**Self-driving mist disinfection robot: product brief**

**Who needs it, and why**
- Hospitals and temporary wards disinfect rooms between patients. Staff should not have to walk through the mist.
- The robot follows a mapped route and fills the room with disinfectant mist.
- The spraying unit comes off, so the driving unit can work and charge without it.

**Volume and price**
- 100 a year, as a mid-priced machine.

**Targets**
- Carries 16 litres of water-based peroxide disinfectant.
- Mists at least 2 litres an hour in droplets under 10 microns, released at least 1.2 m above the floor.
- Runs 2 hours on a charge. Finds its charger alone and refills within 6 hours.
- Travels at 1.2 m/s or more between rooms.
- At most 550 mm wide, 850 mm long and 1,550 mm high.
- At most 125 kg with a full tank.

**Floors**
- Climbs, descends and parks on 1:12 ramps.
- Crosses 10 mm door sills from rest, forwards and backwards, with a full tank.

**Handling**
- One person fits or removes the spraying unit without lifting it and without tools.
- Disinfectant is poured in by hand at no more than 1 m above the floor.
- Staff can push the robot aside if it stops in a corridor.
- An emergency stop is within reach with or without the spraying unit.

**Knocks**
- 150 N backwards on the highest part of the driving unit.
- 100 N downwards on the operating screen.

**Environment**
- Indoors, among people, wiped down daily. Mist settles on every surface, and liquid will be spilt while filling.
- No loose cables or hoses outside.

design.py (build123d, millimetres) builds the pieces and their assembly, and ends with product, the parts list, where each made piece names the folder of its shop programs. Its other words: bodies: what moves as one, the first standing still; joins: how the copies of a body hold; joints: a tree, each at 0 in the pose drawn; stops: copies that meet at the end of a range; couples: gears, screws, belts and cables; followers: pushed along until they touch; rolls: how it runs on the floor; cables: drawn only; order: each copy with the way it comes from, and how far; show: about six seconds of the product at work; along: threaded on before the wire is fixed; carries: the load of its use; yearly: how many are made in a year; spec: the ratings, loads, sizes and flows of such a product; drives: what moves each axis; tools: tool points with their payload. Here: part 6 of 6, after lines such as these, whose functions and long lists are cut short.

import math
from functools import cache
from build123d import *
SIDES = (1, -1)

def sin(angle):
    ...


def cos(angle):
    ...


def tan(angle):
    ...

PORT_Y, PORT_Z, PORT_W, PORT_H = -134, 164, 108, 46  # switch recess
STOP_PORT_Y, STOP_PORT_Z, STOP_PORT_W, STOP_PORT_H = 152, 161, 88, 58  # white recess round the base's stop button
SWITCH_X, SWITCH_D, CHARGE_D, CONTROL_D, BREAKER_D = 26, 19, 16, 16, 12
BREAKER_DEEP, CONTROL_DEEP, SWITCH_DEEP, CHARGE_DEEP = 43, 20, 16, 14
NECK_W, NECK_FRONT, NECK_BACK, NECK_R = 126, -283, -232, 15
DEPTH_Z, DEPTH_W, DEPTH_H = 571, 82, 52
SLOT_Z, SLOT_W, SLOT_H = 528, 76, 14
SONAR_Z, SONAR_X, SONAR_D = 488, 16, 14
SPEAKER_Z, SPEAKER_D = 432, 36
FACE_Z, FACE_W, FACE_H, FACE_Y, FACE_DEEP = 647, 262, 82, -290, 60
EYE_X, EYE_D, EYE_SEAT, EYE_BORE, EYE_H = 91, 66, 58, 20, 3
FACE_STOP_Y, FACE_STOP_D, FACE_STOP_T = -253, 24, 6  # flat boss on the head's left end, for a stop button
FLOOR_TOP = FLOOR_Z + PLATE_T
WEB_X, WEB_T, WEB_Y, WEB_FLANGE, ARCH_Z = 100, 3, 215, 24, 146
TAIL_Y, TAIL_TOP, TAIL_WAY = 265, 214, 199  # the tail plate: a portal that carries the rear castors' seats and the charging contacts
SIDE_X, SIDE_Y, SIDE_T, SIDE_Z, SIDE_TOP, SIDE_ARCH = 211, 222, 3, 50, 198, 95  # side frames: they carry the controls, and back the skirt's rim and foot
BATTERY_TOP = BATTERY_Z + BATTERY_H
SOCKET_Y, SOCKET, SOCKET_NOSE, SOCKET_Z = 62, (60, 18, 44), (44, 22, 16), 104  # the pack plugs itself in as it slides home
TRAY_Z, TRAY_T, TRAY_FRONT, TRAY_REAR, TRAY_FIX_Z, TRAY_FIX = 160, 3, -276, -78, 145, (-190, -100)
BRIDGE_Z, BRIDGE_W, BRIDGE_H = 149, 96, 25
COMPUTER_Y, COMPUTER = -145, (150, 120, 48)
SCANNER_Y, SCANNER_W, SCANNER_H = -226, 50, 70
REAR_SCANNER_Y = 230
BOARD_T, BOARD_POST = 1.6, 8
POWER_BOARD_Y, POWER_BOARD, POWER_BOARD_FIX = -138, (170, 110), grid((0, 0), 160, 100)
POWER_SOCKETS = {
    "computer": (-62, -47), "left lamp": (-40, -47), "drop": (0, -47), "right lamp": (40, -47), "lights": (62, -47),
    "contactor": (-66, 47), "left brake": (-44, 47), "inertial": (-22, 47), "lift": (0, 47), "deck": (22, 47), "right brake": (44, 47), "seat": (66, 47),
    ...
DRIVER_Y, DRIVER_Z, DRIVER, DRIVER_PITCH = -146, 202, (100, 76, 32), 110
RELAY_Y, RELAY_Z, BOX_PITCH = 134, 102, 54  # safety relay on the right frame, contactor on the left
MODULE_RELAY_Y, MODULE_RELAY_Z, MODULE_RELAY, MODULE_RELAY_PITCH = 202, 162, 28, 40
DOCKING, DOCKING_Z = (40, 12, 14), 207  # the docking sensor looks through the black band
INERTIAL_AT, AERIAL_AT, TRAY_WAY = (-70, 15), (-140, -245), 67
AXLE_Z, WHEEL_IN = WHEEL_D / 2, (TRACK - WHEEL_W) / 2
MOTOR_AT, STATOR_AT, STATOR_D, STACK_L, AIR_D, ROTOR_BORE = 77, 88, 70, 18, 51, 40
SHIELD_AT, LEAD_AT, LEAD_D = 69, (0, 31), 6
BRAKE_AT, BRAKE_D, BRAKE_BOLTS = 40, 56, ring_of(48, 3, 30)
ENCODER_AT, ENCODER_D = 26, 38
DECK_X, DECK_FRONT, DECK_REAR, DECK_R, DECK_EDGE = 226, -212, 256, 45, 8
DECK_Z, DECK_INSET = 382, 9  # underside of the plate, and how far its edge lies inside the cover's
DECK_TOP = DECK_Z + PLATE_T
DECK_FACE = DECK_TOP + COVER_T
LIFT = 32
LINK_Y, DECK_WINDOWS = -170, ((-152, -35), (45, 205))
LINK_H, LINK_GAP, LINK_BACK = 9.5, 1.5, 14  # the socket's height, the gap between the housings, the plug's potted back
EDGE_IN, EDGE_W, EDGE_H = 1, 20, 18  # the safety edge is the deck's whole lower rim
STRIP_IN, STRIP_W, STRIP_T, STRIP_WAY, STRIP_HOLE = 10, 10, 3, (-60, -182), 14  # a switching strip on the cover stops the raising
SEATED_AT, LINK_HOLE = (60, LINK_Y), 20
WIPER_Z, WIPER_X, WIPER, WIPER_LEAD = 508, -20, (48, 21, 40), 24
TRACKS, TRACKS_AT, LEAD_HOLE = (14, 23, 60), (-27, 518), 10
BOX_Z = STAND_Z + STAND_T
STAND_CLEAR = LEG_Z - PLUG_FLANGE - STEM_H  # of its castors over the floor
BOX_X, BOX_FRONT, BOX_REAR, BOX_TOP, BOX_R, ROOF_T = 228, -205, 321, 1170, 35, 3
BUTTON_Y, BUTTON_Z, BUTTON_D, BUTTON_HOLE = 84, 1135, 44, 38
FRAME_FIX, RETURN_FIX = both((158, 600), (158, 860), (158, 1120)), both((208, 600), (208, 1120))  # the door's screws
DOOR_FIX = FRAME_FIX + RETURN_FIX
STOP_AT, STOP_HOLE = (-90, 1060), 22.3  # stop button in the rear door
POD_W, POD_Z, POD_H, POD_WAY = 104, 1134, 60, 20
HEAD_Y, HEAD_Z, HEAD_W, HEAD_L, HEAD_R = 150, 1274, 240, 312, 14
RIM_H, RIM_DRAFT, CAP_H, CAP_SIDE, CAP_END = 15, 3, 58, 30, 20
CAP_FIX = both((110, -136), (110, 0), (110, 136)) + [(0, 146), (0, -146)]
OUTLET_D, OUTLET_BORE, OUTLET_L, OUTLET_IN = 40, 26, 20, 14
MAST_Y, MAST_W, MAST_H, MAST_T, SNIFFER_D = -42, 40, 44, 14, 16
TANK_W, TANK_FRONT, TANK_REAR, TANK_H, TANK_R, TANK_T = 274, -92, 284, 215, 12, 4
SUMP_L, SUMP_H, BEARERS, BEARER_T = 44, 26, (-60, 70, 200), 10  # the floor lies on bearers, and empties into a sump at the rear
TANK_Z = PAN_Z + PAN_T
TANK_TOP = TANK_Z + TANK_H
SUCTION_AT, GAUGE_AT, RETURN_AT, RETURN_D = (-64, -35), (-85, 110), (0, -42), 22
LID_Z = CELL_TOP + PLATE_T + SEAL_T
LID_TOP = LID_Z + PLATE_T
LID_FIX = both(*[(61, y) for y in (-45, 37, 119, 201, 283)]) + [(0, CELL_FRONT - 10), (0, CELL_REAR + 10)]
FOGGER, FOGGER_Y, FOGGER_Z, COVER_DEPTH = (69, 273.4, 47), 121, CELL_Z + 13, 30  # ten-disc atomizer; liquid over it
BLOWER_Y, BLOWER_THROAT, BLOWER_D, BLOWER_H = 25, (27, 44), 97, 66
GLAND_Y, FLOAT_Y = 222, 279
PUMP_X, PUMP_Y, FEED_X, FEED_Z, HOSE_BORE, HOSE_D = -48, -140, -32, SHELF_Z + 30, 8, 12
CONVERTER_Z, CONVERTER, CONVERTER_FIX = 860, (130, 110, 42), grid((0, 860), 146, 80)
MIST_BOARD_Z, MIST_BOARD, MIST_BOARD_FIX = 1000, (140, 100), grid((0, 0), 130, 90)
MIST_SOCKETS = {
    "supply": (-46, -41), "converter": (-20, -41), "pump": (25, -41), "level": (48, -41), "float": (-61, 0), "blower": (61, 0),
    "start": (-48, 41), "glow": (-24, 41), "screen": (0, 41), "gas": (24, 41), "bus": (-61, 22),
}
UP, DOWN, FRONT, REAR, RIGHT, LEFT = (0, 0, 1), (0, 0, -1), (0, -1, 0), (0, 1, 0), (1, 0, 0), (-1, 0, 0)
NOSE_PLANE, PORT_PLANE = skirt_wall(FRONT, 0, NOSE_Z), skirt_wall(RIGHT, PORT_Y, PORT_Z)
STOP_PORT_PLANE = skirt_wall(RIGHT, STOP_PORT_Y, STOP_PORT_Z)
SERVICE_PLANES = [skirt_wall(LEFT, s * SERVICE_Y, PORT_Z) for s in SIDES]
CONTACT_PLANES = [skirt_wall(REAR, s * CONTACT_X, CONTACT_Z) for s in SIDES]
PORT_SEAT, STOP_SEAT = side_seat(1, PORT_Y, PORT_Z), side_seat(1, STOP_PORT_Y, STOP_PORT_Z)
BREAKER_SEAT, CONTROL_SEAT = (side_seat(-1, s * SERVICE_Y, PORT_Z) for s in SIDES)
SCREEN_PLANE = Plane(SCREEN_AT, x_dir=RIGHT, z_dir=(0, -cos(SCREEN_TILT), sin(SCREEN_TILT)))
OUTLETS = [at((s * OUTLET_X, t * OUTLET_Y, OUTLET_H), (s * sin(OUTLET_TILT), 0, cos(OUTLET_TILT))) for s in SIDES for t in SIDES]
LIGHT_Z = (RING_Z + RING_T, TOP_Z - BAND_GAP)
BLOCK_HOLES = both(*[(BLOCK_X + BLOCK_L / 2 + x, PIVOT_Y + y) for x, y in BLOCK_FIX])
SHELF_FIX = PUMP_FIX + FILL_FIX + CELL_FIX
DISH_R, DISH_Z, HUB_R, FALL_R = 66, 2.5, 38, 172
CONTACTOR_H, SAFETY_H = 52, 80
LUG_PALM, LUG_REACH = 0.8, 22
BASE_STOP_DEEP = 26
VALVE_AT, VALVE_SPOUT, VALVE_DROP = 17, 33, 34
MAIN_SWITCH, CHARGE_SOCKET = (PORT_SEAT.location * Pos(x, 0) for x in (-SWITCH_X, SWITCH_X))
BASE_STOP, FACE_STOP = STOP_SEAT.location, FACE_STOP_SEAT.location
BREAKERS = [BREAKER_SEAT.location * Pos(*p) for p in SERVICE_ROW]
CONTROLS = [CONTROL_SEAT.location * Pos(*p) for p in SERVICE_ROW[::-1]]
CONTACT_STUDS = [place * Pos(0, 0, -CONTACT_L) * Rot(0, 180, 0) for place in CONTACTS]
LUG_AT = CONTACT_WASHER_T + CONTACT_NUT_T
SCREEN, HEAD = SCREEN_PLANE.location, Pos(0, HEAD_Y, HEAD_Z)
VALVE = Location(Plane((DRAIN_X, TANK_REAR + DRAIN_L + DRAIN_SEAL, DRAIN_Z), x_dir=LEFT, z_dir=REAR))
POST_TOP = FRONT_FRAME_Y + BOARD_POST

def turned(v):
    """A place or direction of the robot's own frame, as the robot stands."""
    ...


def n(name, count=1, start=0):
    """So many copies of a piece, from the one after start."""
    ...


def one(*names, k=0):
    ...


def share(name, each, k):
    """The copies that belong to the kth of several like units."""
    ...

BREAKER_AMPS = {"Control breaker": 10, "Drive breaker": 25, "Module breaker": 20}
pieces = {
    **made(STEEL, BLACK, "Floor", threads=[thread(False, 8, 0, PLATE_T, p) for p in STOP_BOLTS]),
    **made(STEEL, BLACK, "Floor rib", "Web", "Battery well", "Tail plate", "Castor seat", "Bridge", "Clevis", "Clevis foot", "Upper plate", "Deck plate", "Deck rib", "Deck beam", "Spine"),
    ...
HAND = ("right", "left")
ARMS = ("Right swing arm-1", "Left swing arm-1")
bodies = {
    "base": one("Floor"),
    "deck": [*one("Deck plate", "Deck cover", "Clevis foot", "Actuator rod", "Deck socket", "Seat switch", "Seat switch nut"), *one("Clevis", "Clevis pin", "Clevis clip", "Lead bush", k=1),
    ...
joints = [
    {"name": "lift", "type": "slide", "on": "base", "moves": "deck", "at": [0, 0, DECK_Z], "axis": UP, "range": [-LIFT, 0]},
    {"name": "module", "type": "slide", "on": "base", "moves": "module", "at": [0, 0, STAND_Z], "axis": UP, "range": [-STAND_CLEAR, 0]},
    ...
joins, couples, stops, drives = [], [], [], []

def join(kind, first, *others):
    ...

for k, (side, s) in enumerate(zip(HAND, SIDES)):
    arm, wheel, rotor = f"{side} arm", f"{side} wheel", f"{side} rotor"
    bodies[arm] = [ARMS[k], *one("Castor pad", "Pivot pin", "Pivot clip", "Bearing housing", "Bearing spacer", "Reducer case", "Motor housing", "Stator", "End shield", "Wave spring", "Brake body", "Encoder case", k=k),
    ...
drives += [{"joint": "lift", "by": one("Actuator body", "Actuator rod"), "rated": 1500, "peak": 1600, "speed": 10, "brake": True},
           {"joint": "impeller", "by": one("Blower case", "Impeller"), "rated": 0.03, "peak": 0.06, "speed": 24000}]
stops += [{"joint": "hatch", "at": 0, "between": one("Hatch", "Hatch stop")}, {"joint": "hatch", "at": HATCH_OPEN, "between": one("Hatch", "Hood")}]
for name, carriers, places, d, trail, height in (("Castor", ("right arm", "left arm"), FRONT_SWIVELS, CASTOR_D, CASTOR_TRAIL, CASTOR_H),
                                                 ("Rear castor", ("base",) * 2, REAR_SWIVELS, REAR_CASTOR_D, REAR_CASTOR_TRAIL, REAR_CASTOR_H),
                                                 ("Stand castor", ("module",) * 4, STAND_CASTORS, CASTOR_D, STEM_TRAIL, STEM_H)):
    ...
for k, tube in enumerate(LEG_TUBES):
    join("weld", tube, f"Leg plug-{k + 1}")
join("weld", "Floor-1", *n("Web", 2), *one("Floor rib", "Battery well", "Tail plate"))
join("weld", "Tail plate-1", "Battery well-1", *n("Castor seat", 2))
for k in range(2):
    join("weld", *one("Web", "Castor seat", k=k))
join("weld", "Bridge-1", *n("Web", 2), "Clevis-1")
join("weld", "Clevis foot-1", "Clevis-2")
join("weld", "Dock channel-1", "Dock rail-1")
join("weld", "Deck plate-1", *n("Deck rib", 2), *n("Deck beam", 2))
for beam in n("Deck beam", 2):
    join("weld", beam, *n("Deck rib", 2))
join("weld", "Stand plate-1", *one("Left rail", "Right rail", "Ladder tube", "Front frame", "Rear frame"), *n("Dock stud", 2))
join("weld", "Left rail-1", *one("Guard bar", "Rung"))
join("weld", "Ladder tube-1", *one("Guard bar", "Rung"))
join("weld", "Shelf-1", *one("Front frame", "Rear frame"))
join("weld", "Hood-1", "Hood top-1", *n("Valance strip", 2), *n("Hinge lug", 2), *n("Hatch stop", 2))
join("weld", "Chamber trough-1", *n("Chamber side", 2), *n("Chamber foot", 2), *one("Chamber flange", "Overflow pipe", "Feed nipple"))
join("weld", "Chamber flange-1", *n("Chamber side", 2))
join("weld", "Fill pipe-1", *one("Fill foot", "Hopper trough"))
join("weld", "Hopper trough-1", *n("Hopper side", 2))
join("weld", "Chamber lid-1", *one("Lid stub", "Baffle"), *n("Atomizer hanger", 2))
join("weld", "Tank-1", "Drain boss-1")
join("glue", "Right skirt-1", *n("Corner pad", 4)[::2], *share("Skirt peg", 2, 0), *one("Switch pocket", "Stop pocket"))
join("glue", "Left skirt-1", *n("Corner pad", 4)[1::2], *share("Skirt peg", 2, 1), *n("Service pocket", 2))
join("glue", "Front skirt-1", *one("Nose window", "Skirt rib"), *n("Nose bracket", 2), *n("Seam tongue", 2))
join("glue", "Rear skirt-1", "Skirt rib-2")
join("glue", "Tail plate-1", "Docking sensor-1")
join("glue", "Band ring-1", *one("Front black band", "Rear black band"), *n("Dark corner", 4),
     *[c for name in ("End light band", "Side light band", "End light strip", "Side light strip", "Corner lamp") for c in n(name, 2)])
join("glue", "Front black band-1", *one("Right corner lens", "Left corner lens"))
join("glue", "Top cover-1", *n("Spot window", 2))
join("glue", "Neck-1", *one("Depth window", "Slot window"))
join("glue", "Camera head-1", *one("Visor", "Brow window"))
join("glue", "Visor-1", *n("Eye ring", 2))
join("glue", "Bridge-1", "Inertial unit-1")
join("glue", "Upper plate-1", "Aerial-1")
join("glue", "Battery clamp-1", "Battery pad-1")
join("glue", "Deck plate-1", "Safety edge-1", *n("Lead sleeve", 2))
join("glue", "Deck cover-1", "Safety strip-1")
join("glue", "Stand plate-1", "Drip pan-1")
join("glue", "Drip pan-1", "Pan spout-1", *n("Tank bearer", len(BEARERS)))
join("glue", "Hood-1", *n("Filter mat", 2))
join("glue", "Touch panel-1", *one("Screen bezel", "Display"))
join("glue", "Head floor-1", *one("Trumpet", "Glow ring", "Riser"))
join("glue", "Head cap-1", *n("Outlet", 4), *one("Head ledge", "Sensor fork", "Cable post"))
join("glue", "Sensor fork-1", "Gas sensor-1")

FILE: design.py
CLINCHED = {
    "Web-1": n("Web nut", 6)[::2] + share("Post nut", 4, 0), "Web-2": n("Web nut", 6)[1::2] + share("Post nut", 4, 1), "Electronics tray-1": n("Tray nut", 8),
    "Right side frame-1": share("Pocket nut", 4, 0) + n("Relay nut", 2), "Left side frame-1": share("Pocket nut", 4, 1) + n("Relay nut", 4, 2),
    "Deck plate-1": n("Cushion nut", 4), "Stand plate-1": n("Strap nut", 4), "Front frame-1": n("Front nut", 2) + n("Converter standoff", 4) + n("Board standoff", 4),
    "Rear frame-1": n("Door nut", len(FRAME_FIX)), "Hood-1": n("Door nut", len(RETURN_FIX), len(FRAME_FIX)), "Shelf-1": n("Shelf nut", len(SHELF_FIX)),
    "Valance strip-1": share("Valance nut", 3, 0), "Valance strip-2": share("Valance nut", 3, 1),
}
for sheet, nuts in CLINCHED.items():
    join("press", sheet, *nuts)
join("press", "Spine-1", "Lead bush-1")
join("press", "Deck plate-1", "Lead bush-2")
join("press", "Screen back-1", *n("Pod insert", 4))  # knurled and melted in
join("press", "Head floor-1", *n("Head insert", 4))  # knurled and melted in
for k in range(2):
    join("press", f"Contact block-{k + 1}", *share("Contact block insert", 2, k))  # knurled and melted in
join("press", "Fill pipe-1", *one("Filler O ring", "Fill grommet"))
for k, pipe in enumerate(one("Overflow pipe", "Suction lance", "Level sensor")):
    join("press", f"Tank grommet-{k + 1}", pipe)
for k in range(2):
    join("press", *one("Hinge lug", "Hinge pin", k=k))
    join("glue", *one("Tank strap", "Strap pad", k=k))
    join("clamp", ("Feed hose-1", "Suction hose-1")[k], *share("Hose clip", 2, k))
join("press", "Feed hose-1", *one("Pump", "Feed nipple"))
join("press", "Suction hose-1", *one("Pump", "Suction lance"))
join("press", "Mist hose-1", *one("Lid stub", "Riser"))
join("clamp", "Mist hose-1", *n("Mist hose clip", 2))


# ---- Order of assembly


def put(copies, way=None, travel=40, path=(), **more):
    motion = {"from": turned(way), "travel": travel} if way else {"path": [turned(move) for move in path]} if path else {}
    return {"put": [copies] if isinstance(copies, str) else copies, **motion, **more}


def group(name, *steps):
    return {"group": name, "steps": list(steps)}


def with_nuts(sheet, way):
    """A sheet with its nuts clinched in, before it is welded."""
    return group(sheet, put(sheet), put(CLINCHED[sheet], way, 5))


def drive_steps(k):
    """One wheel drive, built aside and slid into its pivot block from the side."""
    side, out, inward = HAND[k], (SIDES[k], 0, 0), (-SIDES[k], 0, 0)
    keyed = (0, SIDES[k], 0)

    def copy(*names):
        return one(*names, k=k)

    def bearing(name, j):
        return one(f"{name} bearing outer", f"{name} bearing inner", k=2 * k + j)

    return [
        group(f"{side} rotor", put(copy("Rotor shaft")), put(copy("Rotor"), inward, 80), put(bearing("Rotor", 0), inward, 55), put(bearing("Rotor", 1), out, 30)),
        group(f"{side} motor", put(copy("Motor housing")), put(copy("Stator"), inward, 40), put(f"@{side} rotor", inward, 65), put(copy("Wave spring"), inward, 50), put(copy("End shield"), inward, 55),
              put(share("Shield screw", 4, k), inward, 20), put(copy("Brake body", "Brake disc"), inward, 45), put(copy("Encoder case", "Encoder ring"), inward, 20),
              put(share("Brake screw", 3, k), inward, 45)),
        group(f"{side} wheel", put(copy("Rim")), put(copy("Tyre"), in_place="poured")),
        group(f"{side} rocker", put(ARMS[k]), put(copy("Castor pad"), DOWN, 10), put(copy("Pivot pin"), inward, 10)),
        group(f"{side} shaft", put(copy("Wheel shaft")), put(bearing("Wheel", 1), inward, 55), put(copy("Inner spacer", "Bearing spacer"), inward, 45), put(bearing("Wheel", 0), inward, 35),
              put(copy("Shaft circlip"), in_place="opened")),
        group(f"{side} drive", put(copy("Bearing housing")), put(f"@{side} shaft", inward, 60), put(copy("Reducer key"), keyed, 10),
              put(copy("Reducer case", "Reducer carrier", "Reducer sun"), inward, 25), put(f"@{side} motor", inward, 20), put(f"@{side} rocker", out, 60),
              put(share("Drive screw", 4, k), out, 55), put(copy("Hub key"), keyed, 10),
              put(f"@{side} wheel", out, 45), put(copy("Wheel washer"), out, 10), put(copy("Wheel screw"), out, 25)),
        group(f"{side} pivot", put(copy("Pivot block")), put(f"Pivot bush-{2 * k + 1}", inward, 15), put(f"Pivot bush-{2 * k + 2}", out, 15)),
        put(f"@{side} pivot", DOWN, 20), put(n("Pivot block screw", len(BLOCK_HOLES))[k::2], UP, 25), put(f"Rubber buffer-{k + 1}", UP, 10),
        put(f"@{side} drive", out, 200), put(copy("Pivot clip"), DOWN, 20),
        group(f"{side} stop", put(copy("Stop bolt")), put(f"Rubber buffer-{k + 3}", DOWN, 50)), put(f"@{side} stop", UP, 60), put(copy("Stop bolt nut"), DOWN, 15),
    ]


def sideways(name, each, travel=15):
    return [put(share(name, each, k), (s, 0, 0), travel) for k, s in enumerate(SIDES)]


def from_plane(plane, s=1):
    return tuple(plane.z_dir * s)


def through_wall(plane, s, *names):
    """Units that go into a wall from one side, and their nuts from the other."""
    return put(one(*names), from_plane(plane, s), 30), put(one(*[f"{name} nut" for name in names]), from_plane(plane, -s), 25)


def contact_steps(k):
    """One charging contact, built aside and screwed to the tail plate."""
    out, inward = from_plane(CONTACT_PLANES[k]), from_plane(CONTACT_PLANES[k], -1)
    first, second = share("Contact nut", 2, k)
    return [
        group(f"contact {k + 1}", put(f"Contact block-{k + 1}"), put(share("Contact block insert", 2, k), out, 10), put(f"Charging contact-{k + 1}", out, 50),
              put(f"Contact washer-{k + 1}", inward, 20), put(first, inward, 20)),
        put(f"@contact {k + 1}", out, 30), put(share("Contact block screw", 2, k), REAR, 25),
        *[put(copy, inward, 15) for copy in (*one("Contact lug", "Contact spring washer", k=k), second)],
    ]


def side_skirt_steps(k, *pockets):
    """A side panel with its pads, pegs and recesses bonded in, pushed on from the side."""
    side, s = HAND[k], SIDES[k]
    return [
        group(f"{side} skirt", put(f"{side.title()} skirt-1"), put(f"Corner pad-{k + 1}", (s, -1, 0), 20), put(f"Corner pad-{k + 3}", (s, 1, 0), 20), put(share("Skirt peg", 2, k), (-s, 0, 0), 20),
              *[put(pocket, from_plane(plane), 35) for pocket, plane in pockets]),
        put(f"@{side} skirt", (s, 0, 0), 100), put(share("Pocket screw", 4, k), (s, 0, 0), 35),
    ]


OVER_RAIL = [[0, 0, 40], [0, 20, 0], [400, 0, 0]]
order = [
    put("Floor-1"), put(["Battery well-1", "Floor rib-1"], DOWN, 30),
    *[group(f"web {k + 1}", put(f"Web-{k + 1}"), put(n("Web nut", 6)[k::2], DOWN, 5), put(share("Post nut", 4, k), (-s, 0, 0), 5)) for k, s in enumerate(SIDES)],
    put("@web 1", UP, 20), put("@web 2", UP, 20), put("Tail plate-1", UP, 20), put(n("Castor seat", 2), UP, 20),
    group("bridge", put("Bridge-1"), put("Clevis-1", UP, 30)), put("@bridge", UP, 140),
    put(one("Actuator body", "Actuator rod"), UP, 120), put("Clevis pin-1", RIGHT, 35), put("Clevis clip-1", UP, 12), put("Inertial unit-1", UP, 130),
    *[step for k in range(2) for step in drive_steps(k)],
    *[put(one(f"{name} plate", f"{name} fork", f"{name} wheel", k=k), DOWN, 20) for name in ("Castor", "Rear castor") for k in range(2)], put(n("Castor screw", 16), DOWN, 12),
    put(one("Computer", "Battery socket"), UP, 220), put(n("Floor screw", 6), UP, 12),
    group("tray", put("Electronics tray-1"), put(share("Tray nut", 4, 0), LEFT, 5), put(share("Tray nut", 4, 1), RIGHT, 5), put(n("Tray grommet", 2), UP, 10),
          put(one("Laser scanner", "Drop sensor"), UP, 10), put(n("Scanner screw", 4), DOWN, 12), put(n("Board post", 4), UP, 10),
          put("Power board-1", UP, 10), put(n("Power board screw", 4), UP, 10)),
    put("@tray", UP, 150), *sideways("Tray screw", 2), *sideways("Servo driver", 1, 60), *sideways("Driver screw", 2),
    *contact_steps(0), *contact_steps(1), put("Docking sensor-1", REAR, 10),
    # The side frames are wired on the bench, and plugged in while the base is open at the top
    group("right frame", put("Right side frame-1"), put(share("Pocket nut", 4, 0), LEFT, 5), put(n("Relay nut", 2) + share("Peg grommet", 2, 0), RIGHT, 10),
          *through_wall(PORT_SEAT, 1, "Main switch", "Charge socket", "Base stop button"), put("Safety relay-1", LEFT, 10), put(n("Relay screw", 2), LEFT, 10)),
    group("left frame", put("Left side frame-1"), put(share("Pocket nut", 4, 1), RIGHT, 5), put(n("Relay nut", 4, 2) + share("Peg grommet", 2, 1), LEFT, 10),
          *through_wall(CONTROL_SEAT, 1, "Brake release", "Lift switch", "Reset button"), *through_wall(BREAKER_SEAT, -1, *BREAKER_AMPS),
          put(one("Contactor", "Module relay"), RIGHT, 10), put(n("Relay screw", 4, 2), RIGHT, 10)),
    *sideways("Side post", 4), put("@right frame", RIGHT, 100), put("@left frame", LEFT, 100), *sideways("Side frame screw", 4),
    group("bands", put("Band ring-1"), put(one("Front black band", "Rear black band"), DOWN, 20), put(n("Corner lamp", 2), DOWN, 45),
          *[put(lens, (s * sin(30), -cos(30), 0), 40) for lens, s in zip(one("Right corner lens", "Left corner lens"), SIDES)],
          put(n("End light strip", 2) + n("Side light strip", 2), UP, 10), put(n("End light band", 2) + n("Side light band", 2), UP, 20), put(n("Dark corner", 4), UP, 50)),
    group("upper plate", put("Upper plate-1"), put(n("Guide bush", 4), UP, 70), put(n("Guide screw", 8), UP, 15), put(n("Top post", 6) + n("Dock post", 2), UP, 10), put("Aerial-1", UP, 10),
          put(n("Neck grommet", 2) + ["Spine-1"], UP, 10), put(n("Spine screw", 4), UP, 12),
          put(n("Ring post", 4), DOWN, 10), put("@bands", DOWN, 50), put(n("Ring screw", 4), DOWN, 20)),
    put("@upper plate", UP, 180), put(n("Upper plate screw", 6), UP, 12),
    group("top cover", put("Top cover-1"), put(n("Spot window", 2), UP, 10)),
    put("@top cover", UP, 400),
    group("rear scanner", put("Laser scanner-2"), put(n("Scanner post", 2), UP, 10), put("Scanner hanger-1", UP, 10), put(n("Scanner post screw", 2), UP, 10)), put("@rear scanner", UP, 120),
    put(n("Hanger screw", 2), UP, 45), put("Top panel-1", UP, 60), put(n("Top screw", 4), UP, 15),
    group("dock", put("Dock channel-1"), put("Dock rail-1", UP, 10)), put("@dock", UP, 20), put(n("Dock screw", 2), UP, 45),
    group("top clevis", put("Clevis foot-1"), put("Clevis-2", DOWN, 10)), put("@top clevis", UP, 30), put("Clevis pin-2", RIGHT, 35), put("Clevis clip-2", REAR, 12),
    group("deck", put("Deck plate-1"), put(n("Cushion nut", 4), DOWN, 5), put(n("Deck rib", 2), DOWN, 10), put(n("Deck beam", 2), DOWN, 10), put(["Safety edge-1", "Lead bush-2"], DOWN, 20),
          put(n("Guide rod", 4), DOWN, 10), put(n("Rod screw", 4), UP, 22), put(n("Locating pin", 2), UP, 12), put(n("Pin screw", 2), DOWN, 14),
          put("Deck socket-1", UP, 10), put(n("Deck socket screw", 2), UP, 10), put("Seat switch-1", UP, 25), put("Seat switch nut-1", DOWN, 20),
          put(n("Lead sleeve", 2), DOWN, 25)),
    put("@deck", UP, 170), put(n("Clevis screw", 2), UP, 12),
    # The deck's leads are plugged to the power board through its window, and the lid goes on after them
    put("Service lid-1", UP, 80), put(n("Top screw", 2, 4), UP, 15),
    group("deck cover", put("Deck cover-1"), put("Safety strip-1", UP, 10)), put("@deck cover", UP, 45), put(n("Cushion", 4), UP, 15),
    put(one("Lead bush", "Depth camera", "Range sensor", "Sonar", "Speaker"), FRONT, 10), put(n("Sensor screw", 8), REAR, 12),
    group("neck", put("Neck-1"), put(one("Depth window", "Slot window"), FRONT, 10)), put("@neck", UP, 370), put("Neck screw-1", REAR, 36),
    put("Dock hook-1", UP, 10), put("Stop wiper-1", REAR, 10), put(n("Hook screw", 4), REAR, 36),
    group("camera head", put("Camera head-1"), put("Base stop button-2", LEFT, 30), put("Base stop button nut-2", RIGHT, 25)),
    put("@camera head", UP, 70), put(n("Camera head screw", 2), REAR, 15), put("Brow window-1", UP, 10),
    group("visor", put("Visor-1"), put(n("Eye ring", 2), FRONT, 10), put(n("Eye camera", 2), REAR, 12)), put("@visor", FRONT, 25),
    put("Battery-1", REAR, 230), group("clamp", put("Battery clamp-1"), put("Battery pad-1", FRONT, 10)), put("@clamp", REAR, 60), put(n("Battery clamp screw", 2), REAR, 12),
    group("front skirt", put("Front skirt-1"), put("Nose window-1", FRONT, 10), put(["Skirt rib-1", *n("Nose bracket", 2), *n("Seam tongue", 2)], REAR, 20)),
    put("@front skirt", FRONT, 80), *sideways("Nose screw", 2, 20),
    group("rear skirt", put("Rear skirt-1"), put("Skirt rib-2", FRONT, 20)), put("@rear skirt", REAR, 40), put(n("Skirt screw", 4), from_plane(CONTACT_PLANES[0]), 12),
    *side_skirt_steps(0, ("Switch pocket-1", PORT_PLANE), ("Stop pocket-1", STOP_PORT_PLANE)), *side_skirt_steps(1, *zip(n("Service pocket", 2), SERVICE_PLANES)),
    group("Stand plate-1", put("Stand plate-1"), put(CLINCHED["Stand plate-1"] + n("Dock stud", 2), DOWN, 5)),
    with_nuts("Rear frame-1", FRONT), with_nuts("Shelf-1", DOWN), with_nuts("Valance strip-1", LEFT), with_nuts("Valance strip-2", RIGHT),
    group("front frame", put("Front frame-1"), put(n("Front nut", 2), REAR, 5), put(n("Converter standoff", 4) + n("Board standoff", 4), FRONT, 10)),
    group("stand", put("Left rail-1"), put("Guard bar-1", RIGHT, 20), put("Rung-1", RIGHT, 20), put("Ladder tube-1", path=[[0, 0, 0.1], [10, 0, 0]]),
          put("@Stand plate-1", DOWN, 20), put("Right rail-1", UP, 20), put(n("Leg plug", 4), DOWN, 15), put("@Rear frame-1", UP, 40), put("@Shelf-1", FRONT, 20), put("@front frame", UP, 40)),
    *[group(f"strap {k}", put(f"Tank strap-{k}"), put(f"Strap pad-{k}", DOWN, 240)) for k in (1, 2)],
    group("tank", put("Tank-1"), put("Drain boss-1", REAR, 10), put(n("Tank grommet", 3) + ["Fill grommet-1"], UP, 12),
          put("Suction lance-1", UP, 230), put("Level sensor-1", UP, 20), put("@strap 1", UP, 235), put("@strap 2", UP, 235)),
    group("pan", put("Drip pan-1"), put("Pan spout-1", DOWN, 10), put(n("Tank bearer", len(BEARERS)), UP, 20)),
    group("hopper", put("Fill pipe-1"), put("Fill foot-1", DOWN, 90), put("Hopper trough-1", UP, 10), put("Hopper side-1", REAR, 10), put("Hopper side-2", FRONT, 10)),
    group("filler", put("Filler cap-1"), put("Filler O ring-1", DOWN, 12)),
    group("pump", put("Pump-1"), put("Feed hose-1", REAR, 20)),
    group("chamber", put("Chamber trough-1"), *sideways("Chamber side", 1), put("Chamber flange-1", UP, 10), put(n("Chamber foot", 2), DOWN, 10),
          put("Overflow pipe-1", DOWN, 95), put("Feed nipple-1", FRONT, 10)),
    group("lid", put("Chamber lid-1"), put("Lid stub-1", UP, 10), put(["Baffle-1", *n("Atomizer hanger", 2)], DOWN, 10), put("Gland-1", UP, 10), put("Gland nut-1", DOWN, 10),
          put("Float switch-1", DOWN, 15), put("Float switch nut-1", UP, 12), put("Atomizer-1", RIGHT, 80), put(n("Atomizer screw", 4), DOWN, 10),
          put(one("Blower case", "Impeller"), UP, 10), put(n("Blower screw", 4), UP, 10)),
    group("bezel", put("Screen bezel-1"), put(one("Touch panel", "Display"), from_plane(SCREEN_PLANE), 20)),
    group("screen", put("Screen back-1"), put(n("Pod insert", 4), REAR, 10), put("@bezel", from_plane(SCREEN_PLANE), 10), put(n("Bezel screw", 4), from_plane(SCREEN_PLANE, -1), 25)),
    group("cap", put("Head cap-1"), put("Head ledge-1", DOWN, 20), put("Cable post-1", DOWN, 60), put("Post O ring-1", DOWN, 10),
          *[put(f"Outlet-{k + 1}", p.z_axis.direction, 25) for k, p in enumerate(OUTLETS)], put("Sensor fork-1", UP, 10), put("Gas sensor-1", FRONT, 20)),
    group("head", put("Head floor-1"), put(n("Head insert", 4), DOWN, 10), put("Riser-1", DOWN, 15), put("Glow ring-1", DOWN, 20),
          put("Head seal-1", UP, 60), put("@cap", UP, 60), put(n("Cap screw", len(CAP_FIX)), DOWN, 18), put("Trumpet-1", DOWN, 145)),
    group("hatch", put("Hatch-1"), put(one("Lock barrel", "Lock plug"), RIGHT, 20), put("Lock nut-1", LEFT, 20)),
    group("hood", put("Hood-1"), put(CLINCHED["Hood-1"], FRONT, 5), put("Hood top-1", UP, 10), put("@Valance strip-1", LEFT, 20), put("@Valance strip-2", RIGHT, 20), put(n("Hinge lug", 2) + n("Hatch stop", 2), LEFT, 20),
          put("@hatch", RIGHT, 45), put("Lock cam-1", LEFT, 15), put("Hinge pin-1", REAR, 14), put("Hinge pin-2", FRONT, 14), put("Filter mat-1", LEFT, 20), put("Filter mat-2", RIGHT, 20),
          put("Start button-1", RIGHT, 20), put("Start button nut-1", LEFT, 20), put("Pod grommet-1", FRONT, 10), put("@screen", FRONT, 20), put(n("Pod screw", 4), REAR, 10),
          put("Stop tracks-1", FRONT, 10), put(n("Tracks screw", 2), REAR, 10), put(n("Head spacer", 4), UP, 10), put("@head", UP, 140), put(n("Head screw", 4), DOWN, 105)),
    group("door", put("Door-1"), put("Stop button-1", REAR, 50), put("Stop button nut-1", FRONT, 48)),
    group("module", put("@stand"),
          *[put(one("Stand castor head", "Stand castor fork", "Stand castor wheel", k=k), DOWN, 20) for k in range(4)],
          put("Module plug-1", path=OVER_RAIL), put(n("Module plug screw", 2), path=OVER_RAIL),
          put("@pan", path=[[0, 0, 40], [0, -20, 0], [400, 0, 0]]), put("@tank", path=[[0, 0, 30], [0, -30, 0], [400, 0, 0]]),
          put(n("Strap screw", 4), UP, 10), put("Drain washer-1", REAR, 10), put(one("Drain valve body", "Drain valve ball"), REAR, 15),
          put("Harness grommet-1", UP, 10), put("@hopper", UP, 130), put("@filler", UP, 55),
          put("@chamber", UP, 150), put("@pump", path=[[0, -16, 0], [0, 0, 30], [-70, 0, 0], [0, 30, 0], [-150, 0, 0]]),
          put(n("Foot washer", 4), UP, 10), put(n("Shelf screw", len(SHELF_FIX)), UP, 480),
          put("Suction hose-1", in_place="threaded"), put(n("Hose clip", 4), in_place="opened"),  # the clips are slid on loose with the hoses, then pinched
          put(one("Converter", "Mist board"), REAR, 20), put(n("Converter screw", 4) + n("Mist board screw", 4), REAR, 50),
          put(["Chamber seal-1", *n("Seal stop", len(LID_FIX))], UP, 10), put("@lid", UP, 160), put(n("Lid screw", len(LID_FIX)), UP, 12),
          put("@hood", path=[[0, -3, 0], [0, 0, 880]]), put(n("Front screw", 2), FRONT, 10), put("Mist hose-1", in_place="threaded"), put(n("Mist hose clip", 2), in_place="opened"),
          put("Right valance-1", RIGHT, 40), put("Left valance-1", LEFT, 40), *sideways("Valance screw", 3),
          put("@door", REAR, 60), put(n("Door screw", len(DOOR_FIX)), REAR, 12)),
    put("@module", path=[[0, 0, -STAND_CLEAR], [-500, 0, 0]], aside={copy: [0, 0, -LIFT] for copy in bodies["deck"]}),
]


# ---- Wiring
# Rails
#   24 V, 60 A: LiFePO4 battery and its protection board, drawer connector, two single cores of 10 mm2, contactor. The breakers look out of the left wall; pulled, they switch off
#   24 V, 25 A: contactor, drive breaker, 2 x 2.5 mm2; both servo drivers (7.5 A each, 16 A peak)
#   24 V, 20 A: contactor, module breaker, module relay, 2 x 2.5 mm2, deck connector; the module's converter (12.5 A) and, behind a 3 A fuse of its own, the mist board
#   24 V, 10 A: battery, control breaker, 2 x 1 mm2, main switch, power board; lift bridge (3 A), brakes (0.35 A each), contactor and relay coils, lights; the stop loop behind a 0.5 A fuse
#   12 V, 3 A: converter on the power board; computer and laser scanners.  5 V, 1 A: power board for its sensors, USB for cameras and speaker
#   48 V, 6 A: step-up converter in the module; atomizer.  Charge, 29.2 V, 10 A: socket or docking contacts, into the battery's protection board
# Drivers and inputs
#   Wheel motors, Hall sensors and encoders: their servo drivers, on CAN.  Brakes, lift, lights, inertial unit, drop, docking and seat sensors, charge voltage: power board
#   Scanners, cameras, range sensor, sonar, speaker and aerial: computer.  Pump, blower, converter's enable, float, level and gas sensors, start button, screen: mist board
#   Stop loop: two channels run in series through the brake key, the base's two buttons, the sliding connector behind the neck and the module's button to the safety relay.
#     The relay drops contactor, drivers, lift and brakes, and stays out until the reset button is pressed.
#     The module's button is in the loop from the moment it is wheeled home; with no module the connector's pins bridge it, and the base drives alone
#   Deck pins: the seat switch holds the module relay, so they are live only under a seated module
#   Lift: the controller moves it, by itself or on the hand switch; the safety edge breaks the lowering signal and the strip on the deck the raising signal
#   Brake release: its key opens both stop channels, then feeds both brakes from the control breaker: the robot can be pushed, and can't be reset or driven until the key is turned back
# Each lead ends in a keyed plug and is tied to the frame beside it, with 150 of slack at the side frames; plugs, ties and slack are not drawn
# On a board, only sockets of like pin-out take the same plug: JST XH for 24 V, 12 V and CAN, PH for plain contacts, ZH for 5 V sensors, each in several numbers of ways


def cable(d, *stops, finish="black rubber"):
    """A cable along straight runs with bends of 3.5 diameters; a body's name makes it fast to that body from there on."""
    corners = []
    for stop in stops:
        if isinstance(stop, str):
            body = stop
        else:
            corners.append((body, Vector(stop)))
    runs = [b - a for (_, a), (_, b) in zip(corners, corners[1:])]
    ways = [run.normalized() for run in runs]
    through = [(*corners[0], ways[0])]
    for k, (body, corner) in enumerate(corners[1:-1]):
        room = [runs[j].length * (0.95 if j in (0, len(runs) - 1) else 0.48) for j in (k, k + 1)]
        reach = min(3.5 * d * tan(ways[k].get_angle(ways[k + 1]) / 2), *room)
        through += [(body, corner - ways[k] * reach, ways[k]), (body, corner + ways[k + 1] * reach, ways[k + 1])]
    through.append((*corners[-1], ways[-1]))
    return {"d": d, "finish": finish, "through": [[body, turned(point), turned(way)] for body, point, way in through]}


def off_power_board(socket, z):
    """Straight up from a socket of the power board."""
    x, y = POWER_SOCKETS[socket]
    return "base", (x, POWER_BOARD_Y + y, TRAY_Z + BOARD_POST + BOARD_T), (x, POWER_BOARD_Y + y, z)


def off_mist_board(socket, y):
    """Straight back from a socket of the mist board."""
    x, z = MIST_SOCKETS[socket]
    return "module", (-x, POST_TOP + BOARD_T, MIST_BOARD_Z + z), (-x, y, MIST_BOARD_Z + z)


def behind(place, deep, up=0):
    """A terminal on the back of a unit in a side frame."""
    return (place * Pos(0, up, -deep)).position


def to_board(socket, x, y):
    """From a web's window, at y, over the bridge and along x to a socket of the power board."""
    *_, foot, top = off_power_board(socket, UNDER_Z)
    return (x, y, THROUGH_Z), (x, y - 28, UNDER_Z), (x, TRAY_REAR - 12, UNDER_Z), top, foot


def off_computer(x, y, z):
    """Straight forward from a port of the computer."""
    return "base", (x, COMPUTER_Y - COMPUTER[1] / 2, z), (x, y, z)


RED, POWER = "red plastic", "orange plastic"
CONTACTOR_X, DRIVER_REAR = SIDE_T + CONTACTOR_H - SIDE_X, DRIVER_Y + DRIVER[0] / 2
LOOP_Z = 252  # where the deck's cables turn up; their level runs swing with the lift
UNDER_Z, THROUGH_Z, ROOF_RUN = 197, 210, 1157  # under the motors' leads, through the webs' windows, and under the roof
SOCKET_TOP, STRIP_Z, LEAD_Z, PLUG_TOP = FLOOR_TOP + SOCKET[2], LIGHT_Z[0] + 4, AXLE_Z + LEAD_AT[1], BOX_Z + LINK_BACK
LINE, LOAD = ([behind(place, BREAKER_DEEP, up) for place in BREAKERS] for up in (-6, 6))
RELEASE_END, LIFT_END, RESET_END = (behind(place, CONTROL_DEEP) for place in CONTROLS)
SAFETY_TOP, OVER_PACK, YELLOW = RELAY_Z + 22, BATTERY_TOP + 8, "yellow plastic"
SWITCH_BACK, MODULE_RELAY_X, MODULE_RELAY_TOP = SIDE_X - SWITCH_DEEP, SIDE_T + MODULE_RELAY - SIDE_X, MODULE_RELAY_Z + MODULE_RELAY / 2
LUG_ENDS = [(stud * Pos(0, LUG_REACH, LUG_AT + LUG_PALM / 2)).position for stud in CONTACT_STUDS]
cables = [
    # Supply
    *[cable(7, "base", (x, SOCKET_Y, SOCKET_TOP), (x, SOCKET_Y, z), (-72, y, z), (out, y, z), (out, down, z), (out, down, end), (CONTACTOR_X, down, end), finish=finish)
      for x, y, z, out, down, end, finish in ((-23, 46, 208, -116, 124, 87, RED), (-13, 40, 217, -124, 116, 97, "black rubber"))],
    cable(5, "base", (CONTACTOR_X, 116, 114), (-138, 116, 114), (-138, LINE[0].Y, LINE[0].Z), LINE[0], finish=RED),
    *[cable(8, "base", (CONTACTOR_X, y, 100), (-127, y, 100), (-127, end.Y, end.Z), end, finish=POWER) for y, end in zip((135, 148), LINE[1:])],
    cable(8, "base", LOAD[1], (-138, LOAD[1].Y, LOAD[1].Z), (-138, 76, 193), (-124, -50, 193), (-124, DRIVER_REAR, 193), finish=POWER),
    cable(8, "base", (-124, DRIVER_REAR, 230), (-124, -65, 230), (124, -65, 230), (124, DRIVER_REAR, 230), finish=POWER),
    cable(5, "base", LOAD[0], (-149, LOAD[0].Y, LOAD[0].Z), (-149, 74, 203), (-149, 28, 203), (178, 28, 203), (178, -100, 198), (176, -156, 168), (SWITCH_BACK, -156, 168), finish=RED),
    cable(5, *off_power_board("supply", 198), (82, -226, 198), (170, -226, 198), (170, -163, 160), (SWITCH_BACK, -163, 160), finish=RED),
    cable(4, *off_power_board("contactor", 222), (-66, -30, 222), (-140, -30, 222), (-140, 146, 208), (-143, 146, 118), (CONTACTOR_X, 146, 118)),
    cable(4.5, *off_power_board("computer", 195), (-TRAY_WAY, -221, 195), (-TRAY_WAY, -221, 112), (-TRAY_WAY, COMPUTER_Y - COMPUTER[1] / 2, 112)),
    # Stop loop and hand controls
    cable(4.5, "base", behind(BASE_STOP, BASE_STOP_DEEP), (160, STOP_PORT_Y, STOP_PORT_Z), (160, 90, THROUGH_Z), (160, -20, THROUGH_Z), *to_board("stop", 72, -20), finish=YELLOW),
    cable(5, "base", (140, RELAY_Y, SAFETY_TOP), (140, RELAY_Y, THROUGH_Z), (140, -8, THROUGH_Z), *to_board("safety", 79, -8), finish=YELLOW),
    cable(4, *off_power_board("dock", 246), (63, -222, 256), (63, -222, 296), (47, -257, 318), (44, -271, 375), (44, -271, WIPER_Z), (WIPER_LEAD, -254, WIPER_Z), (WIPER_LEAD, NECK_BACK, WIPER_Z), finish=YELLOW),
    cable(4, *off_power_board("head stop", 246), (-63, -222, 256), (-63, -222, 296), (-47, -257, 318), (-44, -271, 375), (-44, -271, 545), (-44, -260, 590), (-44, -260, 668),
          (-96, FACE_STOP_Y, FACE_Z + 5), behind(FACE_STOP, BASE_STOP_DEEP, 5), finish=YELLOW),
    cable(3, "base", RESET_END, (-179, RESET_END.Y, PORT_Z), (-190, RESET_END.Y, THROUGH_Z), (-190, 28, THROUGH_Z), (-150, 28, 214), (148, 28, 216), (148, 120, 216), (148, 120, SAFETY_TOP)),
    cable(5, "base", RELEASE_END, (-174, RELEASE_END.Y, PORT_Z), (-174, RELEASE_END.Y, THROUGH_Z), (-174, -20, THROUGH_Z), *to_board("release", -92, -20)),
    cable(3, "base", behind(BREAKERS[0], 14, 11), behind(BREAKERS[0], 14, 29), behind(CONTROLS[0], 14, 29), behind(CONTROLS[0], 14, CONTROL_D / 2), finish=RED),
    cable(3, "base", LIFT_END, (-181, LIFT_END.Y, PORT_Z), (-181, LIFT_END.Y, THROUGH_Z), (-181, -12, THROUGH_Z), *to_board("lift switch", -80, -12)),
    # Charging
    cable(5, "base", behind(CHARGE_SOCKET, CHARGE_DEEP), behind(CHARGE_SOCKET, CHARGE_DEEP + 24), (170, -70, 222), (170, 48, 222), (24, 56, 222), (24, 56, SOCKET_TOP), finish=RED),
    *[cable(4, "base", end, (end.X, end.Y, OVER_PACK), (s * 60, 235, OVER_PACK), (s * 60, 180, OVER_PACK), (x, 110, OVER_PACK), (x, 66, OVER_PACK), (x, 66, SOCKET_TOP), finish=RED)
      for s, end, x in zip(SIDES, LUG_ENDS, (20, 13))],
    cable(3.5, "base", (DOCKING[0] / 2, TAIL_Y + 8, DOCKING_Z), (150, TAIL_Y + 8, DOCKING_Z), (150, 235, DOCKING_Z), (112, 205, 197), (112, 90, 197), (112, 50, THROUGH_Z), (112, 4, THROUGH_Z), *to_board("docking", 86, 4)),
    # Lift, deck and the sensors of the base
    cable(5, *off_power_board("lift", 245), (0, -55, 245)),
    cable(8, "base", LOAD[2], (-134, LOAD[2].Y, LOAD[2].Z), (-134, 211, LOAD[2].Z), (MODULE_RELAY_X, 211, LOAD[2].Z), finish=POWER),
    cable(8, "base", (-188, MODULE_RELAY_Y, MODULE_RELAY_TOP), (-188, MODULE_RELAY_Y, 208), (-180, 100, 208), (-160, 5, 236), (-45, 5, 236), (-45, -55, 240), "deck", (-4, LINK_Y, LOOP_Z), (-4, LINK_Y, DECK_TOP), finish=POWER),
    cable(3, *off_power_board("module relay", 240), (55, 34, 240), (-160, 34, 240), (-199, 90, 205), (-199, MODULE_RELAY_Y, 205), (-199, MODULE_RELAY_Y, MODULE_RELAY_TOP)),
    cable(4, *off_power_board("deck", 236), "deck", (5, LINK_Y, LOOP_Z), (5, LINK_Y, DECK_TOP)),
    cable(4, *off_power_board("seat", 236), "deck", (*SEATED_AT, LOOP_Z), (*SEATED_AT, DECK_TOP - 22)),
    cable(3, *off_power_board("edge", 230), "deck", (3, LINK_Y - 7, LOOP_Z), (3, LINK_Y - 7, DECK_Z - 8), (3, DECK_FRONT + EDGE_IN + EDGE_W, DECK_Z - 8)),
    cable(3, *off_power_board("strip", 226), "deck", (-2, LINK_Y - 7, LOOP_Z - 8), (-2, LINK_Y - 7, DECK_Z - 12), (*STRIP_WAY, DECK_Z - 12), (*STRIP_WAY, DECK_FACE + 2),
          (STRIP_WAY[0], DECK_FRONT + STRIP_IN + STRIP_W, DECK_FACE + 2)),
    cable(3, *off_power_board("inertial", 190), (INERTIAL_AT[0], -70, 190), (*INERTIAL_AT, 190), (*INERTIAL_AT, BRIDGE_Z + WEB_T + 14)),
    cable(3, *off_power_board("drop", 190), (-42, -195, 190), (-42, -266, 170), (-30, -266, 170)),
    cable(4, *off_computer(TRAY_WAY, -220, 112), (TRAY_WAY, -220, 178), (SCANNER_W / 2, -220, 178)),
    cable(4, *off_computer(72, -222, 102), (72, -222, 262), (72, 40, 262), (0, 120, 262), (0, REAR_SCANNER_Y - SCANNER_W / 2, 262)),
    cable(3, *off_computer(-72, -222, 102), (-72, -222, 304), (-80, AERIAL_AT[1], 294), (-95, AERIAL_AT[1], 291)),
    # Light band
    cable(3, *off_power_board("lights", 266), (45, -215, 266), (45, -250, 266), (45, -268, STRIP_Z)),
    *[cable(3, "base", (s * 165, t * 273, STRIP_Z), (s * 195, t * 268, STRIP_Z), (s * 214, t * 250, STRIP_Z), (s * 219, t * 220, STRIP_Z)) for s in SIDES for t in SIDES],
    # Module
    cable(8, "module", (0, LINK_Y, PLUG_TOP), (0, LINK_Y, 500), (56, -165, 630), (56, -165, CONVERTER_Z - CONVERTER[1] / 2), finish=POWER),

    cable(8, *off_mist_board("supply", -165), (-MIST_SOCKETS["supply"][0], -165, CONVERTER_Z + CONVERTER[1] / 2), finish=POWER),
    cable(4, *off_mist_board("bus", -160), (100, -140, 990), (100, -140, 770), (65, -165, 720), (65, -165, 628), (16, LINK_Y, 500), (16, LINK_Y, PLUG_TOP)),
    cable(5, "module", (TRACKS_AT[0], BOX_FRONT, TRACKS_AT[1]), (TRACKS_AT[0], -150, TRACKS_AT[1]), (-162, -135, 560), (-162, -135, STOP_AT[1]), (STOP_AT[0], -60, STOP_AT[1]), (STOP_AT[0], BOX_REAR - 45, STOP_AT[1]), finish=YELLOW),
    cable(3, *off_mist_board("converter", -170), (20, -170, CONVERTER_Z + CONVERTER[1] / 2)),
    cable(5.5, "module", (-36, -168, CONVERTER_Z + CONVERTER[1] / 2), (-36, -168, 938), (-45, -100, 1012), (-45, GLAND_Y, 1012), (0, GLAND_Y, 1012), (0, GLAND_Y, FOGGER_Z + FOGGER[2])),
    cable(4, *off_mist_board("pump", -140), (-90, -140, 930), (-90, -160, FEED_Z), (PUMP_X - 21, -160, FEED_Z)),
    cable(4, *off_mist_board("blower", 50), (-61, 50, LID_TOP + BLOWER_H), (-16.5, 50, LID_TOP + BLOWER_H)),
    cable(3, *off_mist_board("float", FLOAT_Y), (0, FLOAT_Y, MIST_BOARD_Z), (0, FLOAT_Y, LID_Z + 12)),
    cable(4, *off_mist_board("level", -150), (-150, -120, 940), (-150, -120, 660), (GAUGE_AT[0], -80, 660), (*GAUGE_AT, 660), (*GAUGE_AT, TANK_TOP + 17)),
    cable(4, *off_mist_board("start", -150), (170, -100, BUTTON_Z), (170, BUTTON_Y, BUTTON_Z), (BOX_X - 18, BUTTON_Y, BUTTON_Z)),
    cable(6, *off_mist_board("screen", -160), (0, -160, POD_Z), (0, -266.5, POD_Z)),
    cable(3, *off_mist_board("glow", -150), (45, -100, ROOF_RUN), (45, HEAD_Y + 28, ROOF_RUN), (0, HEAD_Y + 28, ROOF_RUN), (0, HEAD_Y + 28, 1225), (0, HEAD_Y + DISH_R + 5, 1260), (0, HEAD_Y + DISH_R + 5, HEAD_Z - 3)),
    cable(3, *off_mist_board("gas", -150), (0, -100, ROOF_RUN), (0, HEAD_Y - 28, ROOF_RUN), (0, HEAD_Y - 28, 1228), (0, HEAD_Y + MAST_Y, 1246), (0, HEAD_Y + MAST_Y, HEAD_Z + CAP_H + 7)),
]
for side, s, units in zip(HAND, SIDES, ((DEPTH_Z, SONAR_Z), (SLOT_Z, SPEAKER_Z))):
    arm = f"{side} arm"
    cables += [
        # Motor, encoder, brake and CAN of one wheel
        cable(5.5, arm, (s * (STATOR_AT - 7.5), 0, LEAD_Z), (s * 52, 0, LEAD_Z), "base", (s * 52, -58, LEAD_Z + 6), (s * 52, -58, 208), (s * 112, -58, 208), (s * 112, DRIVER_REAR, 208)),
        cable(4, arm, (s * 33, -ENCODER_D / 2, AXLE_Z), "base", (s * 33, -54, AXLE_Z + 4), (s * 33, -54, 219), (s * 112, -54, 219), (s * 112, DRIVER_REAR, 219)),
        cable(3, *off_power_board(f"{side} brake", 200), (s * 44, -68, 200), (s * 44, -68, AXLE_Z + 4), arm, (s * 44, -BRAKE_D / 2, AXLE_Z)),
        cable(4, *off_power_board(f"{side} driver", 244), (s * 74, -45, 244), (s * 112, -45, 244), (s * 112, DRIVER_REAR, 236)),
        # Corner lamp and the neck
        cable(3, *off_power_board(f"{side} lamp", 236), (s * 40, -243, 236), (s * 180, -243, 232), (s * 193, -262, 228)),
        cable(4, *off_computer(s * 61, -229, 100), (s * 61, -229, 292), (s * 54, -250, 314), (s * 44, -250, 365), (s * 44, -250, FACE_Z), (s * EYE_X, -250, FACE_Z), (s * EYE_X, FACE_Y + 20, FACE_Z)),
        *[cable(4, *off_computer(s * x, -229, 92), (s * x, -229, 292), (s * (x - 11), y, 314), (s * 52, y, 365), (s * 52, y, z), (s * 35, y, z)) for x, y, z in zip((66, 71), (-255, -260), units)],
    ]
product = {
    "name": "Mist disinfection robot",
    "yearly": 100,
    "pieces": pieces,
    "bodies": bodies,
    "joins": joins,
    "joints": joints,
    "stops": stops,
    "couples": couples,
    "followers": [{"joint": "module", "between": one("Stand plate", "Cushion"), "toward": -1}],
    "drives": drives,
    "rolls": {"along": turned(FRONT), "wheels": [["right wheel", "Tyre-1"], ["left wheel", "Tyre-2"], *[[f"{name.lower()} {k}", f"{name}-{k}"] for name in ("Castor wheel", "Rear castor wheel") for k in (1, 2)]]},
    "tools": [{"on": "Tank-1", "at": turned((0, (TANK_FRONT + TANK_REAR) / 2, TANK_Z + TANK_H / 2)), "payload_kg": 16}],
    "carries": [{"on": ["Tank-1"], "newtons": 160}],
    "cables": cables,
    "order": order,
    "show": [
        {"move": {"lift": -LIFT}, "seconds": 1.2},
        {"move": {"lift": 0}, "seconds": 1.2},
        {"light": True, "seconds": 0.5},
        {"move": {"roll": 600, "impeller": 3600}, "seconds": 3},
    ],
    "spec": {
        "grams": 84000,
        "volts": 24,
        "watts": 420,
        "run_hours": 2,
        "work": [{"drive": "lift", "by": "motor", "out": "lift", "travel": LIFT, "newtons": 160, "rated": 1500}],
        "loads": [{"on": "Camera head-1", "newtons": 150, "way": turned(REAR)}, {"on": "Screen bezel-1", "newtons": 100, "way": DOWN}],
        "flows": [
            {"of": "air", "bar": 0.003, "in": turned((0, BLOWER_Y, LID_Z - 5)), "out": turned((HEAD * OUTLETS[0] * Pos(0, 0, OUTLET_L - 5)).position), "bore": 20},
            {"of": "water", "bar": 0.03, "in": turned((VALVE * Pos(0, 0, -10)).position), "out": turned((VALVE * Pos(0, 2 - VALVE_DROP, VALVE_SPOUT)).position), "open": {"drain": 90}, "shut": {"drain": 0}, "bore": 8},
        ],
    },
}
